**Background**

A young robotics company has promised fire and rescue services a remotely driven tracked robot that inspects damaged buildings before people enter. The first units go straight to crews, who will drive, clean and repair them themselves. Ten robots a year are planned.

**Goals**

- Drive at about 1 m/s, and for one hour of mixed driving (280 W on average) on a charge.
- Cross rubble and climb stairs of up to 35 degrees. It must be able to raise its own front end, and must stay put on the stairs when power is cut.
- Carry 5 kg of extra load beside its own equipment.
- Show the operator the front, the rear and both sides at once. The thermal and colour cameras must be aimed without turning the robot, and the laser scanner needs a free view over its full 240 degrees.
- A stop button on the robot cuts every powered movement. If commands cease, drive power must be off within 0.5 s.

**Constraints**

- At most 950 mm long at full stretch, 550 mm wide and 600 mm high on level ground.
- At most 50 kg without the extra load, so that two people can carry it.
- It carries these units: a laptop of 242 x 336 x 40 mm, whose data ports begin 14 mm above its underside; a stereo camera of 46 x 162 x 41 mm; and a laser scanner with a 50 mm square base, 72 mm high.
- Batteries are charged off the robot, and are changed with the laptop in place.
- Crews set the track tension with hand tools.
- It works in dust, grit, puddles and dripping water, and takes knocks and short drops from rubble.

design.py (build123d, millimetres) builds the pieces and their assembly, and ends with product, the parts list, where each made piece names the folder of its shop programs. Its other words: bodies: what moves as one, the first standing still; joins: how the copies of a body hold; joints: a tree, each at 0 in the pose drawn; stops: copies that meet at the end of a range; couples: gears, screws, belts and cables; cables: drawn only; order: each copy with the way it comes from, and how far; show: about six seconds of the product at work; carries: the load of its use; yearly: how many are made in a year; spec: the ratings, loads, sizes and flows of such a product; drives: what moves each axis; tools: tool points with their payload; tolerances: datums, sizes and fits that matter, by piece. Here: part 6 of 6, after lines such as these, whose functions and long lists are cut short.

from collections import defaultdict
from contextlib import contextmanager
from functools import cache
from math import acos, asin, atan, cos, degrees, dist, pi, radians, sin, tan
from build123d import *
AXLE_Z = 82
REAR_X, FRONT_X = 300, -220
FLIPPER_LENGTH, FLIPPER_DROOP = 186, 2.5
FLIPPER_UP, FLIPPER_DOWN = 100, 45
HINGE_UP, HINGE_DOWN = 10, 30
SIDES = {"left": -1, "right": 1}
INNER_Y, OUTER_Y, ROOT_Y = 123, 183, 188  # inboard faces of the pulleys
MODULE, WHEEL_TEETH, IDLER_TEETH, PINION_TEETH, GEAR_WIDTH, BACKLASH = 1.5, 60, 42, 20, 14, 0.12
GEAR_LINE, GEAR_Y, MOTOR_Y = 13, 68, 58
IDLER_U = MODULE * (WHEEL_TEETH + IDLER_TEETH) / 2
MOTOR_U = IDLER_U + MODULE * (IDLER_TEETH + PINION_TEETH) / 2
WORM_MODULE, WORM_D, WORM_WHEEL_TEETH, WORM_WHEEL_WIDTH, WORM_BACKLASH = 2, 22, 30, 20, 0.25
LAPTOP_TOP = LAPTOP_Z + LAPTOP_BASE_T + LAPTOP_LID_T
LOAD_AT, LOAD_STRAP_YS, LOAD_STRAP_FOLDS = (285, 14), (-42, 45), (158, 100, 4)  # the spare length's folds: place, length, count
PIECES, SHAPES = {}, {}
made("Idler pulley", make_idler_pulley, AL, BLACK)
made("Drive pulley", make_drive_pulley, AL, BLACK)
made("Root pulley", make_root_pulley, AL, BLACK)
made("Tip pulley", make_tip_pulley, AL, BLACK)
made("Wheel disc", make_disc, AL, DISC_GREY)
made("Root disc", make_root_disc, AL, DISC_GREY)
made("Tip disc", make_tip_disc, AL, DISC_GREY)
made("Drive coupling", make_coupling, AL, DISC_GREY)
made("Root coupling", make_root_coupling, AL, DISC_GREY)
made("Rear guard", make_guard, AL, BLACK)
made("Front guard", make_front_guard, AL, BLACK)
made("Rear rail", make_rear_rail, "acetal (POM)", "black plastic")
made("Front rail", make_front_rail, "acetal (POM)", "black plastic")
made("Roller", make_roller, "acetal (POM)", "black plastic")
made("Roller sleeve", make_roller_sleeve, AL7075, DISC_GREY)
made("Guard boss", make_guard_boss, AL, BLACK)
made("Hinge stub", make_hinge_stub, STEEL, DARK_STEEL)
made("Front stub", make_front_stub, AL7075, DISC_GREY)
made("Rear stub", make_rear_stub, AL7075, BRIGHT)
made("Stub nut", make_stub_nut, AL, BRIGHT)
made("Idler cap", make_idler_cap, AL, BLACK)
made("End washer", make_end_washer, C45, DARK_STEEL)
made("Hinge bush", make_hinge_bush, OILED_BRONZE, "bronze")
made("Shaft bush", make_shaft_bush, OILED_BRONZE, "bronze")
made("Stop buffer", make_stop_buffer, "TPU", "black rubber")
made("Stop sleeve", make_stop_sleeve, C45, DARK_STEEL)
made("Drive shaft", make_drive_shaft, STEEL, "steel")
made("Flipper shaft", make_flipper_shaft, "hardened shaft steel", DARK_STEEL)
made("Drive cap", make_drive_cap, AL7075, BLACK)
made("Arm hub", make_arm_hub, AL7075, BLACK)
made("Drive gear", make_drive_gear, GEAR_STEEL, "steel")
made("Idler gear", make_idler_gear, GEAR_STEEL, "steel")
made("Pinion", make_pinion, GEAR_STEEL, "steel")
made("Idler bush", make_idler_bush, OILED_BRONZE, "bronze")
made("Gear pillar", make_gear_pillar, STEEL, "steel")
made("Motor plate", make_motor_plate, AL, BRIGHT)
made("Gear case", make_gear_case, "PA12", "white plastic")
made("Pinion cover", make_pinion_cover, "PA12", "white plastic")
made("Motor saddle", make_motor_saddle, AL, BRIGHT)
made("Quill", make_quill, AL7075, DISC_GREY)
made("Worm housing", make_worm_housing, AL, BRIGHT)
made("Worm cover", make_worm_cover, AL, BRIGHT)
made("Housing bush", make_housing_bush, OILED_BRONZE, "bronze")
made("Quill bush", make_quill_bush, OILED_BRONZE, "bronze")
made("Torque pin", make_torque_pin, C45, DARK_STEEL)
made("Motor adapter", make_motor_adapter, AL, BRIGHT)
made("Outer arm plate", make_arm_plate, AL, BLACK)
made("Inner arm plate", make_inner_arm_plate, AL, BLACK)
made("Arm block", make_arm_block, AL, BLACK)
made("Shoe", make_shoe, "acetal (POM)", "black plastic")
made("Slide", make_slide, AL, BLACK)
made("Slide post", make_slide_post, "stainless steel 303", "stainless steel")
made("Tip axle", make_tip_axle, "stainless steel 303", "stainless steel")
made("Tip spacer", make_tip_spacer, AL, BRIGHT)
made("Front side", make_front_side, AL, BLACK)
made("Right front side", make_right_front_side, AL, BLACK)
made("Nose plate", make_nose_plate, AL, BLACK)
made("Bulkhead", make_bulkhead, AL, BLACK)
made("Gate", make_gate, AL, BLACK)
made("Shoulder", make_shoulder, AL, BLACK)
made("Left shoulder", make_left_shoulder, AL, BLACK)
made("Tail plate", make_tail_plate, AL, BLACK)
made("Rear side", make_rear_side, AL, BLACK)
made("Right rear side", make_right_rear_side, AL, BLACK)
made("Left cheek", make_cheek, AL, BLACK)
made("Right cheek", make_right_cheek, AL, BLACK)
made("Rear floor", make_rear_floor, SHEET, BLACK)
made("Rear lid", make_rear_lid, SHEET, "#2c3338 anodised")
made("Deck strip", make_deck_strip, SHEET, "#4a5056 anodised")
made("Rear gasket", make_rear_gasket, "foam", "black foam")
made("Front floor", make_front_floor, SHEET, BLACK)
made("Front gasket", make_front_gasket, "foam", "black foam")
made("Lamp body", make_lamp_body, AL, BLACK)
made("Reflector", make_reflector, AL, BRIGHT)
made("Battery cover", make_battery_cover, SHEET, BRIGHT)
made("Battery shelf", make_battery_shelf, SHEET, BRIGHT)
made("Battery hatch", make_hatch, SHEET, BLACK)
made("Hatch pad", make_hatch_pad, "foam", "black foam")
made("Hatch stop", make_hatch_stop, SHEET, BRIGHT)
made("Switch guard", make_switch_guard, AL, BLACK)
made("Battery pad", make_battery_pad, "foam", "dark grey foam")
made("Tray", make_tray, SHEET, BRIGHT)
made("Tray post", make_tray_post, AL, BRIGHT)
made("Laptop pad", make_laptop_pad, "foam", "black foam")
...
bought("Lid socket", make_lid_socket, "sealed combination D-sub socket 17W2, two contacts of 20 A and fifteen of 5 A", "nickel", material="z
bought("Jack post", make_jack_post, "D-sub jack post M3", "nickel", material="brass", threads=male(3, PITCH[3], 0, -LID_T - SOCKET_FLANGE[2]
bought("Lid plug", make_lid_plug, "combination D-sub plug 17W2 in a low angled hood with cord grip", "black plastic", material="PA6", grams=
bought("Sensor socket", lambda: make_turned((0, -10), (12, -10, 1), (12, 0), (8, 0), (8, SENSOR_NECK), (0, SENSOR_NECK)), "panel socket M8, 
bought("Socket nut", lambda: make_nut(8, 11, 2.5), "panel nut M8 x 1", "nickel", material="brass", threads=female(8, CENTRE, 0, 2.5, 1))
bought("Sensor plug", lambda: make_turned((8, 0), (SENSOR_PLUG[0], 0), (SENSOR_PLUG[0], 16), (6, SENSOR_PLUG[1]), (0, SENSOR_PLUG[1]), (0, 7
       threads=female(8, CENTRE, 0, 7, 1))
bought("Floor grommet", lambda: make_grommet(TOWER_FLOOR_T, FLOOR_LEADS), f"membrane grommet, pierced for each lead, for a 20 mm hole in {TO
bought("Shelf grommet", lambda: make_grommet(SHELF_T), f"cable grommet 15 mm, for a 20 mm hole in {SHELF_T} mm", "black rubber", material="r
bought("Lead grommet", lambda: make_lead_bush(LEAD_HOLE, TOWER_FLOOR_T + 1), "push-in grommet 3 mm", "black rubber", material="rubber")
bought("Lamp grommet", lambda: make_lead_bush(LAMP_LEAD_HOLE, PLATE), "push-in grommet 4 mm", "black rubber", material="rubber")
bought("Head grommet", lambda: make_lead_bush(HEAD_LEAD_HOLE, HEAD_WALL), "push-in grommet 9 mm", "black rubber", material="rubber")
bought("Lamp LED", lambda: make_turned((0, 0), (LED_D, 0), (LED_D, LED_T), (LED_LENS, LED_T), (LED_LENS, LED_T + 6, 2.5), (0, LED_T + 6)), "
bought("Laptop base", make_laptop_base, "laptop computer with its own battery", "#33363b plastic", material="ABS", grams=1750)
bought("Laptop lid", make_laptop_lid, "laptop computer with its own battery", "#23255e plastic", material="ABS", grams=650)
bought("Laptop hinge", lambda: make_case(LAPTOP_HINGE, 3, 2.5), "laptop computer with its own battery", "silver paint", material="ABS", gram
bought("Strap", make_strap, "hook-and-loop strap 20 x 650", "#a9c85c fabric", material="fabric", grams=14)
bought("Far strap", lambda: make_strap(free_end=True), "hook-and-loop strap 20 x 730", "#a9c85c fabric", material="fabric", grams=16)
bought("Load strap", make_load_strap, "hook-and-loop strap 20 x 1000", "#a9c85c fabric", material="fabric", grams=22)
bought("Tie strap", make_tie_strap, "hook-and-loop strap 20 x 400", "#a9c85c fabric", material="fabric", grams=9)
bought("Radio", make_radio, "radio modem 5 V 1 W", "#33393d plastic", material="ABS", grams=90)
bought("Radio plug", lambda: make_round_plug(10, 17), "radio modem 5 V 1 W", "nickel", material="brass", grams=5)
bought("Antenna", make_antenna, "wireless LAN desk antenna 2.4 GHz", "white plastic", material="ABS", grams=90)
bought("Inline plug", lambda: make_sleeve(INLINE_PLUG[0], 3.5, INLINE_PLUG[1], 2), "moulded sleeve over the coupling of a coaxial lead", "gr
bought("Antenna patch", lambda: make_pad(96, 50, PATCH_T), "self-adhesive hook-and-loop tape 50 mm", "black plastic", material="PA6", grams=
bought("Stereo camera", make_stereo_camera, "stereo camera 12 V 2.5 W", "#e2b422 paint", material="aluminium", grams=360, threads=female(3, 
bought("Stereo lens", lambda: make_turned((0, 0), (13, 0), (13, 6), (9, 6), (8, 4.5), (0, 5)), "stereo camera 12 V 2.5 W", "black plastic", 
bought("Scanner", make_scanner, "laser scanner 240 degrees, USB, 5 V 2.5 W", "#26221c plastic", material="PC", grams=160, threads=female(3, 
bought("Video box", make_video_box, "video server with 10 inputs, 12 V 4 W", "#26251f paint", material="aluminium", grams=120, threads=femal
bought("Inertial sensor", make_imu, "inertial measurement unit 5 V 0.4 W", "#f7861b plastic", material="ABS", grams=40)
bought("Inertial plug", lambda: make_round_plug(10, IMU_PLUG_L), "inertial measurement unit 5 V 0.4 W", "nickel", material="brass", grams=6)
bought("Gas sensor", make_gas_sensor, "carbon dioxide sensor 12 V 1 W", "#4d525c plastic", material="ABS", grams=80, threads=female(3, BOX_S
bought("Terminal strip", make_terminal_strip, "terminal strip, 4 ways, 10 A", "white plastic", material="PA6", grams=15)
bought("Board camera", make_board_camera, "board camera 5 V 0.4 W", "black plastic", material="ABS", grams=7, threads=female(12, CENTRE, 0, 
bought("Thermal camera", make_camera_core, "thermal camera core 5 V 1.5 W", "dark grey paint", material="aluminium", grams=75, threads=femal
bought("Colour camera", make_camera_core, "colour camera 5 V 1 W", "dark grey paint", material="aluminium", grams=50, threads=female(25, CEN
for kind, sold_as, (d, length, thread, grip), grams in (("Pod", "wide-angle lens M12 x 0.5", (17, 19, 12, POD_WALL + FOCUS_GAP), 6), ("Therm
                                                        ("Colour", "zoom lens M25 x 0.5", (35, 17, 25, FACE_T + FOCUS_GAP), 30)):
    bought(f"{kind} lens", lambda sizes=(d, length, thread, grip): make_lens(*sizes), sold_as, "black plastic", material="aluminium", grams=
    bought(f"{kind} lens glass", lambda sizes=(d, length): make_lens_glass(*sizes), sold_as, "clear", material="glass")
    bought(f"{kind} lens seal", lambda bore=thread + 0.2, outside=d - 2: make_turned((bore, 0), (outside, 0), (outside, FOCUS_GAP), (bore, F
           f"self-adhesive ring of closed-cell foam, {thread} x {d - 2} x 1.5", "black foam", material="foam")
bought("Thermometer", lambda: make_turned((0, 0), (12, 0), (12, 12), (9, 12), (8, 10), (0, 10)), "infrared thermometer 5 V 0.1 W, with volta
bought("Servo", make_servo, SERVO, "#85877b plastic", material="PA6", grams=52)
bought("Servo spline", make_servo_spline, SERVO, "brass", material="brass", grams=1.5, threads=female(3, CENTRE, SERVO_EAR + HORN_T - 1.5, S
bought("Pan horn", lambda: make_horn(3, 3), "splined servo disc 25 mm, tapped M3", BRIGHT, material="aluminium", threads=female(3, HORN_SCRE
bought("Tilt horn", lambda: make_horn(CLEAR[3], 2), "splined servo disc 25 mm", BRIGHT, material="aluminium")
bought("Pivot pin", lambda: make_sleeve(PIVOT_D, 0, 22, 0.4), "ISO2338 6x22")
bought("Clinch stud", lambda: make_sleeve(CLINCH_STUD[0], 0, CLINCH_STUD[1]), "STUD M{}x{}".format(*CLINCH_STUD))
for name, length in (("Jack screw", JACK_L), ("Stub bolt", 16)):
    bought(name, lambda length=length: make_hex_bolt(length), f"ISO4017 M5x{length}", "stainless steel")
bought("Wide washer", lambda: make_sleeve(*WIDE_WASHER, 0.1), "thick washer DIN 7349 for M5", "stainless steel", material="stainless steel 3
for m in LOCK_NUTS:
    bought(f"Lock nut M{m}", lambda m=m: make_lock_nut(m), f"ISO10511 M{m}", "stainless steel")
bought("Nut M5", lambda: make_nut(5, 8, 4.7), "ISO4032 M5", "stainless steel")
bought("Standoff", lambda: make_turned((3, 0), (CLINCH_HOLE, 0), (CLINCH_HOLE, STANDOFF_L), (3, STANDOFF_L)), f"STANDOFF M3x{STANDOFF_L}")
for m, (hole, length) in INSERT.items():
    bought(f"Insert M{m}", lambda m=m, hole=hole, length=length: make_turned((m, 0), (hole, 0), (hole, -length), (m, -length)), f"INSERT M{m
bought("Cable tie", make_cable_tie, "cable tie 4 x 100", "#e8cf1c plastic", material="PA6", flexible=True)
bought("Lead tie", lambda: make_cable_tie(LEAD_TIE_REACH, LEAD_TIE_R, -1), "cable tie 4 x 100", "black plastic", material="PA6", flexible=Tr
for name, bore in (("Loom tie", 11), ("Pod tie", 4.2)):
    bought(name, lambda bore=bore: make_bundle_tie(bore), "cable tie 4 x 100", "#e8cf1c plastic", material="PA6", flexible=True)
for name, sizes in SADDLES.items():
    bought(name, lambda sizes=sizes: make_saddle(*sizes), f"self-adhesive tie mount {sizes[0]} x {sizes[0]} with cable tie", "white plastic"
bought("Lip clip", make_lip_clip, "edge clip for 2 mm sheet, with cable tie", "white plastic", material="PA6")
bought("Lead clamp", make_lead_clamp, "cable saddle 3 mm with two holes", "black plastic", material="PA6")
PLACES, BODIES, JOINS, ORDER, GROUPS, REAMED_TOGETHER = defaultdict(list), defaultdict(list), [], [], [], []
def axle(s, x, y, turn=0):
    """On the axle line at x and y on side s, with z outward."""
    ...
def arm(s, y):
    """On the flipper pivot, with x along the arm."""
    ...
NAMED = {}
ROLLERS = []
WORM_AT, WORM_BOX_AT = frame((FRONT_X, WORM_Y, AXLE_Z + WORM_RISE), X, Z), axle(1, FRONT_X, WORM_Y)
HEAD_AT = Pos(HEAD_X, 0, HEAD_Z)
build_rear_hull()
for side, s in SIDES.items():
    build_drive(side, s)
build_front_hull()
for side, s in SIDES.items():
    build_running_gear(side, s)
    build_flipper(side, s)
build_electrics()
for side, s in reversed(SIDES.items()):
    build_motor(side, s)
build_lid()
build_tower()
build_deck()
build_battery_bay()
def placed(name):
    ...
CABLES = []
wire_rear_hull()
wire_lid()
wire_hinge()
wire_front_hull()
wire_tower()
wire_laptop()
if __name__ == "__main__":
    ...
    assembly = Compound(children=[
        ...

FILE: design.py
        *placed("Slide post"),  # Slide post
        *placed("Slide"),  # Slide
        *placed("Cap screw M6x20"),  # Cap screw M6x20
        *placed("Tip axle"),  # Tip axle
        *placed("Tip spacer"),  # Tip spacer
        *placed("Tip pulley"),  # Tip pulley
        *placed("Tip bearing outer"),  # Tip bearing outer
        *placed("Tip bearing inner"),  # Tip bearing inner
        *placed("Tip disc"),  # Tip disc
        *placed("Button screw M5x12"),  # Button screw M5x12
        *placed("Inner arm plate"),  # Inner arm plate
        *placed("Contactor"),  # Contactor
        *placed("Minus bus"),  # Minus bus
        *placed("Switch guard"),  # Switch guard
        *placed("Main switch"),  # Main switch
        *placed("Main contacts"),  # Main contacts
        *placed("Start button"),  # Start button
        *placed("Panel nut"),  # Panel nut
        *placed("Logic fuse"),  # Logic fuse
        *placed("Flipper fuse"),  # Flipper fuse
        *placed("Battery shelf"),  # Battery shelf
        *placed("Battery cover"),  # Battery cover
        *placed("Standoff"),  # Standoff
        *placed("Battery pad"),  # Battery pad
        *placed("Battery plug"),  # Battery plug
        *placed("Button screw M3x6"),  # Button screw M3x6
        *placed("Stop board"),  # Stop board
        *placed("Main breaker"),  # Main breaker
        *placed("Breaker boot"),  # Breaker boot
        *placed("Motor plate"),  # Motor plate
        *placed("Drive motor"),  # Drive motor
        *placed("Drive motor shaft"),  # Drive motor shaft
        *placed("Pinion"),  # Pinion
        *placed("Set screw M4x5"),  # Set screw M4x5
        *placed("Pinion cover"),  # Pinion cover
        *placed("Button screw M3x10"),  # Button screw M3x10
        *placed("Cap screw M5x40"),  # Cap screw M5x40
        *placed("Rear gasket"),  # Rear gasket
        *placed("Rear lid"),  # Rear lid
        *placed("Tray post"),  # Tray post
        *placed("Lid socket"),  # Lid socket
        *placed("Jack post"),  # Jack post
        *placed("Sensor socket"),  # Sensor socket
        *placed("Socket nut"),  # Socket nut
        *placed("Vent"),  # Vent
        *placed("Cable clamp"),  # Cable clamp
        *placed("Deck strip"),  # Deck strip
        *placed("Black button screw M4x12"),  # Black button screw M4x12
        *placed("Black button screw M4x10"),  # Black button screw M4x10
        *placed("Lid plug"),  # Lid plug
        *placed("Cap screw M3x6"),  # Cap screw M3x6
        *placed("Sensor plug"),  # Sensor plug
        *placed("Front gasket"),  # Front gasket
        *placed("Tower floor"),  # Tower floor
        *placed("Floor grommet"),  # Floor grommet
        *placed("Lead grommet"),  # Lead grommet
        *placed("Wire clamp"),  # Wire clamp
        *placed("Board rack"),  # Board rack
        *placed("Cap screw M3x50"),  # Cap screw M3x50
        *placed("Rack spacer"),  # Rack spacer
        *placed("Power board"),  # Power board
        *placed("Board spacer"),  # Board spacer
        *placed("Control board"),  # Control board
        *placed("Sensor board"),  # Sensor board
        *placed("Lock nut M3"),  # Lock nut M3
        *placed("Sensor seat"),  # Sensor seat
        *placed("Inertial sensor"),  # Inertial sensor
        *placed("Inertial plug"),  # Inertial plug
        *placed("Gas sensor"),  # Gas sensor
        *placed("Terminal strip"),  # Terminal strip
        *placed("Pod spacer"),  # Pod spacer
        *placed("Camera pod"),  # Camera pod
        *placed("Insert M3"),  # Insert M3
        *placed("Board camera"),  # Board camera
        *placed("Cap screw M2x6"),  # Cap screw M2x6
        *placed("Pod lens seal"),  # Pod lens seal
        *placed("Pod lens"),  # Pod lens
        *placed("Pod lens glass"),  # Pod lens glass
        *placed("Pod board"),  # Pod board
        *placed("Button screw M3x20"),  # Button screw M3x20
        *placed("Post foot"),  # Post foot
        *placed("Post"),  # Post
        *placed("Button screw M5x20"),  # Button screw M5x20
        *placed("Cable tie"),  # Cable tie
        *placed("Lead tie"),  # Lead tie
        *placed("Shelf"),  # Shelf
        *placed("Shelf grommet"),  # Shelf grommet
        *placed("Pod bracket"),  # Pod bracket
        *placed("Button screw M3x5"),  # Button screw M3x5
        *placed("Stop bracket"),  # Stop bracket
        *placed("Stop box"),  # Stop box
        *placed("Stop button"),  # Stop button
        *placed("Servo spacer"),  # Servo spacer
        *placed("Pan post"),  # Pan post
        *placed("Sunk screw M3x8"),  # Sunk screw M3x8
        *placed("Scanner"),  # Scanner
        *placed("Video box"),  # Video box
        *placed("Stereo camera"),  # Stereo camera
        *placed("Stereo lens"),  # Stereo lens
        *placed("Roof post"),  # Roof post
        *placed("Servo"),  # Servo
        *placed("Servo spline"),  # Servo spline
        *placed("Pan plate"),  # Pan plate
        *placed("Pan bearing outer"),  # Pan bearing outer
        *placed("Pan bearing inner"),  # Pan bearing inner
        *placed("Pan hub"),  # Pan hub
        *placed("Pan horn"),  # Pan horn
        *placed("Yoke"),  # Yoke
        *placed("Pivot bush"),  # Pivot bush
        *placed("Head shell"),  # Head shell
        *placed("Head grommet"),  # Head grommet
        *placed("Head face"),  # Head face
        *placed("Thermal camera"),  # Thermal camera
        *placed("Black sunk screw M3x10"),  # Black sunk screw M3x10
        *placed("Thermal lens seal"),  # Thermal lens seal
        *placed("Thermal lens"),  # Thermal lens
        *placed("Thermal lens glass"),  # Thermal lens glass
        *placed("Colour camera"),  # Colour camera
        *placed("Colour lens seal"),  # Colour lens seal
        *placed("Colour lens"),  # Colour lens
        *placed("Colour lens glass"),  # Colour lens glass
        *placed("Head mask"),  # Head mask
        *placed("Thermometer"),  # Thermometer
        *placed("Black button screw M3x8"),  # Black button screw M3x8
        *placed("Tilt horn"),  # Tilt horn
        *placed("Nut bar"),  # Nut bar
        *placed("Pivot pin"),  # Pivot pin
        *placed("Roof"),  # Roof
        *placed("Tray"),  # Tray
        *placed("Lip clip"),  # Lip clip
        *placed("Laptop pad"),  # Laptop pad
        *placed("Laptop base"),  # Laptop base
        *placed("Laptop lid"),  # Laptop lid
        *placed("Laptop hinge"),  # Laptop hinge
        *placed("Strap"),  # Strap
        *placed("Far strap"),  # Far strap
        *placed("Load strap"),  # Load strap
        *placed("Tie strap"),  # Tie strap
        *placed("Radio"),  # Radio
        *placed("Radio plug"),  # Radio plug
        *placed("Antenna patch"),  # Antenna patch
        *placed("Antenna"),  # Antenna
        *placed("Inline plug"),  # Inline plug
        *placed("Loom tie"),  # Loom tie
        *placed("Pod tie"),  # Pod tie
        *placed("Battery"),  # Battery
        *placed("Battery hatch"),  # Battery hatch
        *placed("Hatch pad"),  # Hatch pad
        *placed("Hatch stop"),  # Hatch stop
    ])


def hinge(name, on, at, axis=(0, -1, 0), **more):
    return {"name": name, "type": "hinge", "on": on, "moves": name, "at": [round(v, 4) for v in at], "axis": list(axis), **more}


def on_gear_line(s, u):
    return (axle(s, 0, GEAR_Y, GEAR_LINE) * Pos(u, 0)).position


joints = [{**hinge("front", "rear", (0, 0, AXLE_Z), (0, 1, 0), range=[-HINGE_DOWN, HINGE_UP], holds_by="load"), "name": "body hinge"},  # it folds down only where the ground falls away
          hinge("flipper", "front", (FRONT_X, 0, AXLE_Z), (0, 1, 0), range=[FLIPPER_DROOP - FLIPPER_DOWN, FLIPPER_DROOP + FLIPPER_UP]),
          hinge("worm", "front", WORM_AT.position, (1, 0, 0)),
          hinge("pan", "front", HEAD_AT.position, (0, 0, 1), range=[-60, 60]),
          hinge("tilt", "pan", HEAD_AT.position, (0, 1, 0), range=[-30, 15]),
          *[hinge(name, body, at) for name, body, at, _ in ROLLERS]]
couples = [{"follows": "worm", "drive": "flipper", "ratio": -WORM_WHEEL_TEETH, "between": ["Worm-1", "Worm wheel-1"]}]
# Speeds are those at the packs' 22.2 V: 1 m/s on the tracks. The flippers' peak is the torque limiter's setting.
drives = [{"joint": "flipper", "by": NAMED["flipper motor"], "rated": 48, "peak": 65, "speed": 25},
          *[{"joint": name, "by": NAMED[name], "rated": 0.3, "peak": 1, "speed": 300} for name in ("pan", "tilt")]]
for side, s in SIDES.items():
    drive, idler, motor, front, rear, tip = (f"{side} {name}" for name in ("drive", "idler gear", "motor", "front idler", "rear idler", "tip"))
    joints += [hinge(drive, "rear", axle(s, 0, OUTER_Y).position), hinge(idler, "rear", on_gear_line(s, IDLER_U)), hinge(motor, "rear", on_gear_line(s, MOTOR_U)),
               hinge(rear, "rear", axle(s, REAR_X, OUTER_Y).position), hinge(front, "front", axle(s, FRONT_X, INNER_Y).position),
               hinge(tip, "flipper", (arm(s, ROOT_Y) * Pos(FLIPPER_LENGTH, 0)).position)]
    couples += [{"follows": idler, "drive": drive, "ratio": -WHEEL_TEETH / IDLER_TEETH, "between": [NAMED[side, "idler"], NAMED[side, "gear"]]},
                {"follows": motor, "drive": idler, "ratio": -IDLER_TEETH / PINION_TEETH, "between": [NAMED[side, "pinion"], NAMED[side, "idler"]]},
                {"follows": rear, "drive": drive, "between": [NAMED[rear], NAMED[side, "drive pulley"]], "belt": NAMED[side, "rear belt"]},
                {"follows": front, "drive": drive, "between": [NAMED[front], NAMED[drive]], "belt": NAMED[side, "front belt"]},
                {"follows": tip, "drive": front, "between": [NAMED[tip], NAMED[side, "root pulley"]], "belt": NAMED[side, "flipper belt"]}]
    drives += [{"joint": drive, "by": NAMED[side, "motor"], "rated": 17, "peak": 40, "speed": 890, "brake": True}]

product = {
    "name": "Tracked rescue inspection robot",
    "yearly": 10,

    "pieces": {name: PIECES[name] for name in PLACES},
    "bodies": dict(BODIES),
    "joins": JOINS,
    "tolerances": {"together": REAMED_TOGETHER},
    "joints": joints,
    "couples": couples,
    "drives": drives,
    "stops": [{"joint": "body hinge", "at": at, "between": [NAMED["left", "side"], NAMED["left", "stop"]]} for at in (-HINGE_DOWN, HINGE_UP)],
    "tools": [{"on": "Tray-1", "at": [*LOAD_AT, LAPTOP_TOP], "payload_kg": 5}],
    "carries": [{"on": ["Tray-1"], "newtons": 50}],
    # Rails
    #   22.2 V, 100 A    two keyed packs of 11.1 V in series, so that neither feeds the other, through the main switch and the breaker; they come out through the hatch, and are charged and changed as a pair
    #   drive rail       the contactor's output, 88 A at most: both track amplifiers (17 A, 39 A peak) and, through a 15 A fuse, the lid's socket and over the hinge, the flipper amplifier (4 A, 10 A peak)
    #   logic rail, 3 A  ahead of the contactor: through the 5 A logic fuse to the stop board, and through the loom to the power board; breaker and both fuses are reached on the tail
    #   12 V, 2 A        power board: stereo camera, gas sensor, video box, which gives 5 V to the three upper camera pods
    #   6 V, 2 A         power board, fed from behind the stop board's relay: pan and tilt servos, by way of the control board
    #   5 V, 2 A         power board: scanner, head cameras, inertial sensor, thermometer, front pod, lamp, control and sensor boards
    # Drivers and inputs
    #   track motors, encoders   each on the amplifier beside its tail; CAN from the stop board
    #   flipper motor, encoder   the amplifier on the bulkhead; CAN from the control board
    #   stop button              on the tower, to the power board and down the loom: it breaks the supply of the stop board's relay, and so cuts all five drives
    #   contactor                the stop board: its relay is set by the start button on the tail and dropped by the stop button; behind it a switch opens after 300 ms without a heartbeat,
    #                            and shuts again with the next one; the amplifiers then wait for a new command
    #   each brake               a transistor of its own on the stop board, behind the same relay and switch, which its amplifier turns on only while it holds the motor
    #   hinge and flipper angle, servos, lamp   control board, on USB to the laptop; it reads the 6 V rail, and so knows of a stop
    #   inertial and gas sensors, thermometer   sensor board
    #   all eight pod cameras, both head cameras           the ten inputs of the video box
    #   video box, scanner, stereo camera, radio, antenna  laptop, which runs on its own battery
    "cables": CABLES,
    "order": GROUPS + ORDER,
    "show": [{"move": {"flipper": 95, "left drive": 360, "right drive": 360}, "seconds": 2},
             {"move": {"pan": 50, "tilt": -25, "flipper": 45, "left drive": 540, "right drive": 180}, "seconds": 1.2},
             {"move": {"pan": -50, "tilt": 10, "flipper": 0}, "seconds": 1.2},
             {"move": {"pan": 0, "tilt": 0, "flipper": -25, "body hinge": 9.5}, "seconds": 1},
             {"move": {"flipper": 0, "body hinge": 0}, "seconds": 1}],
    # The watts are those of all drives at their rating; the hour on a charge is at mixed driving, 280 W.
    "spec": {"grams": 45000, "size": [845, 490, 505], "volts": 22.2, "watts": 930, "run_hours": 1,
             "loads": [{"joint": "flipper", "newton_metres": 48}, *[{"joint": f"{side} drive", "newton_metres": 17} for side in SIDES]]},
}
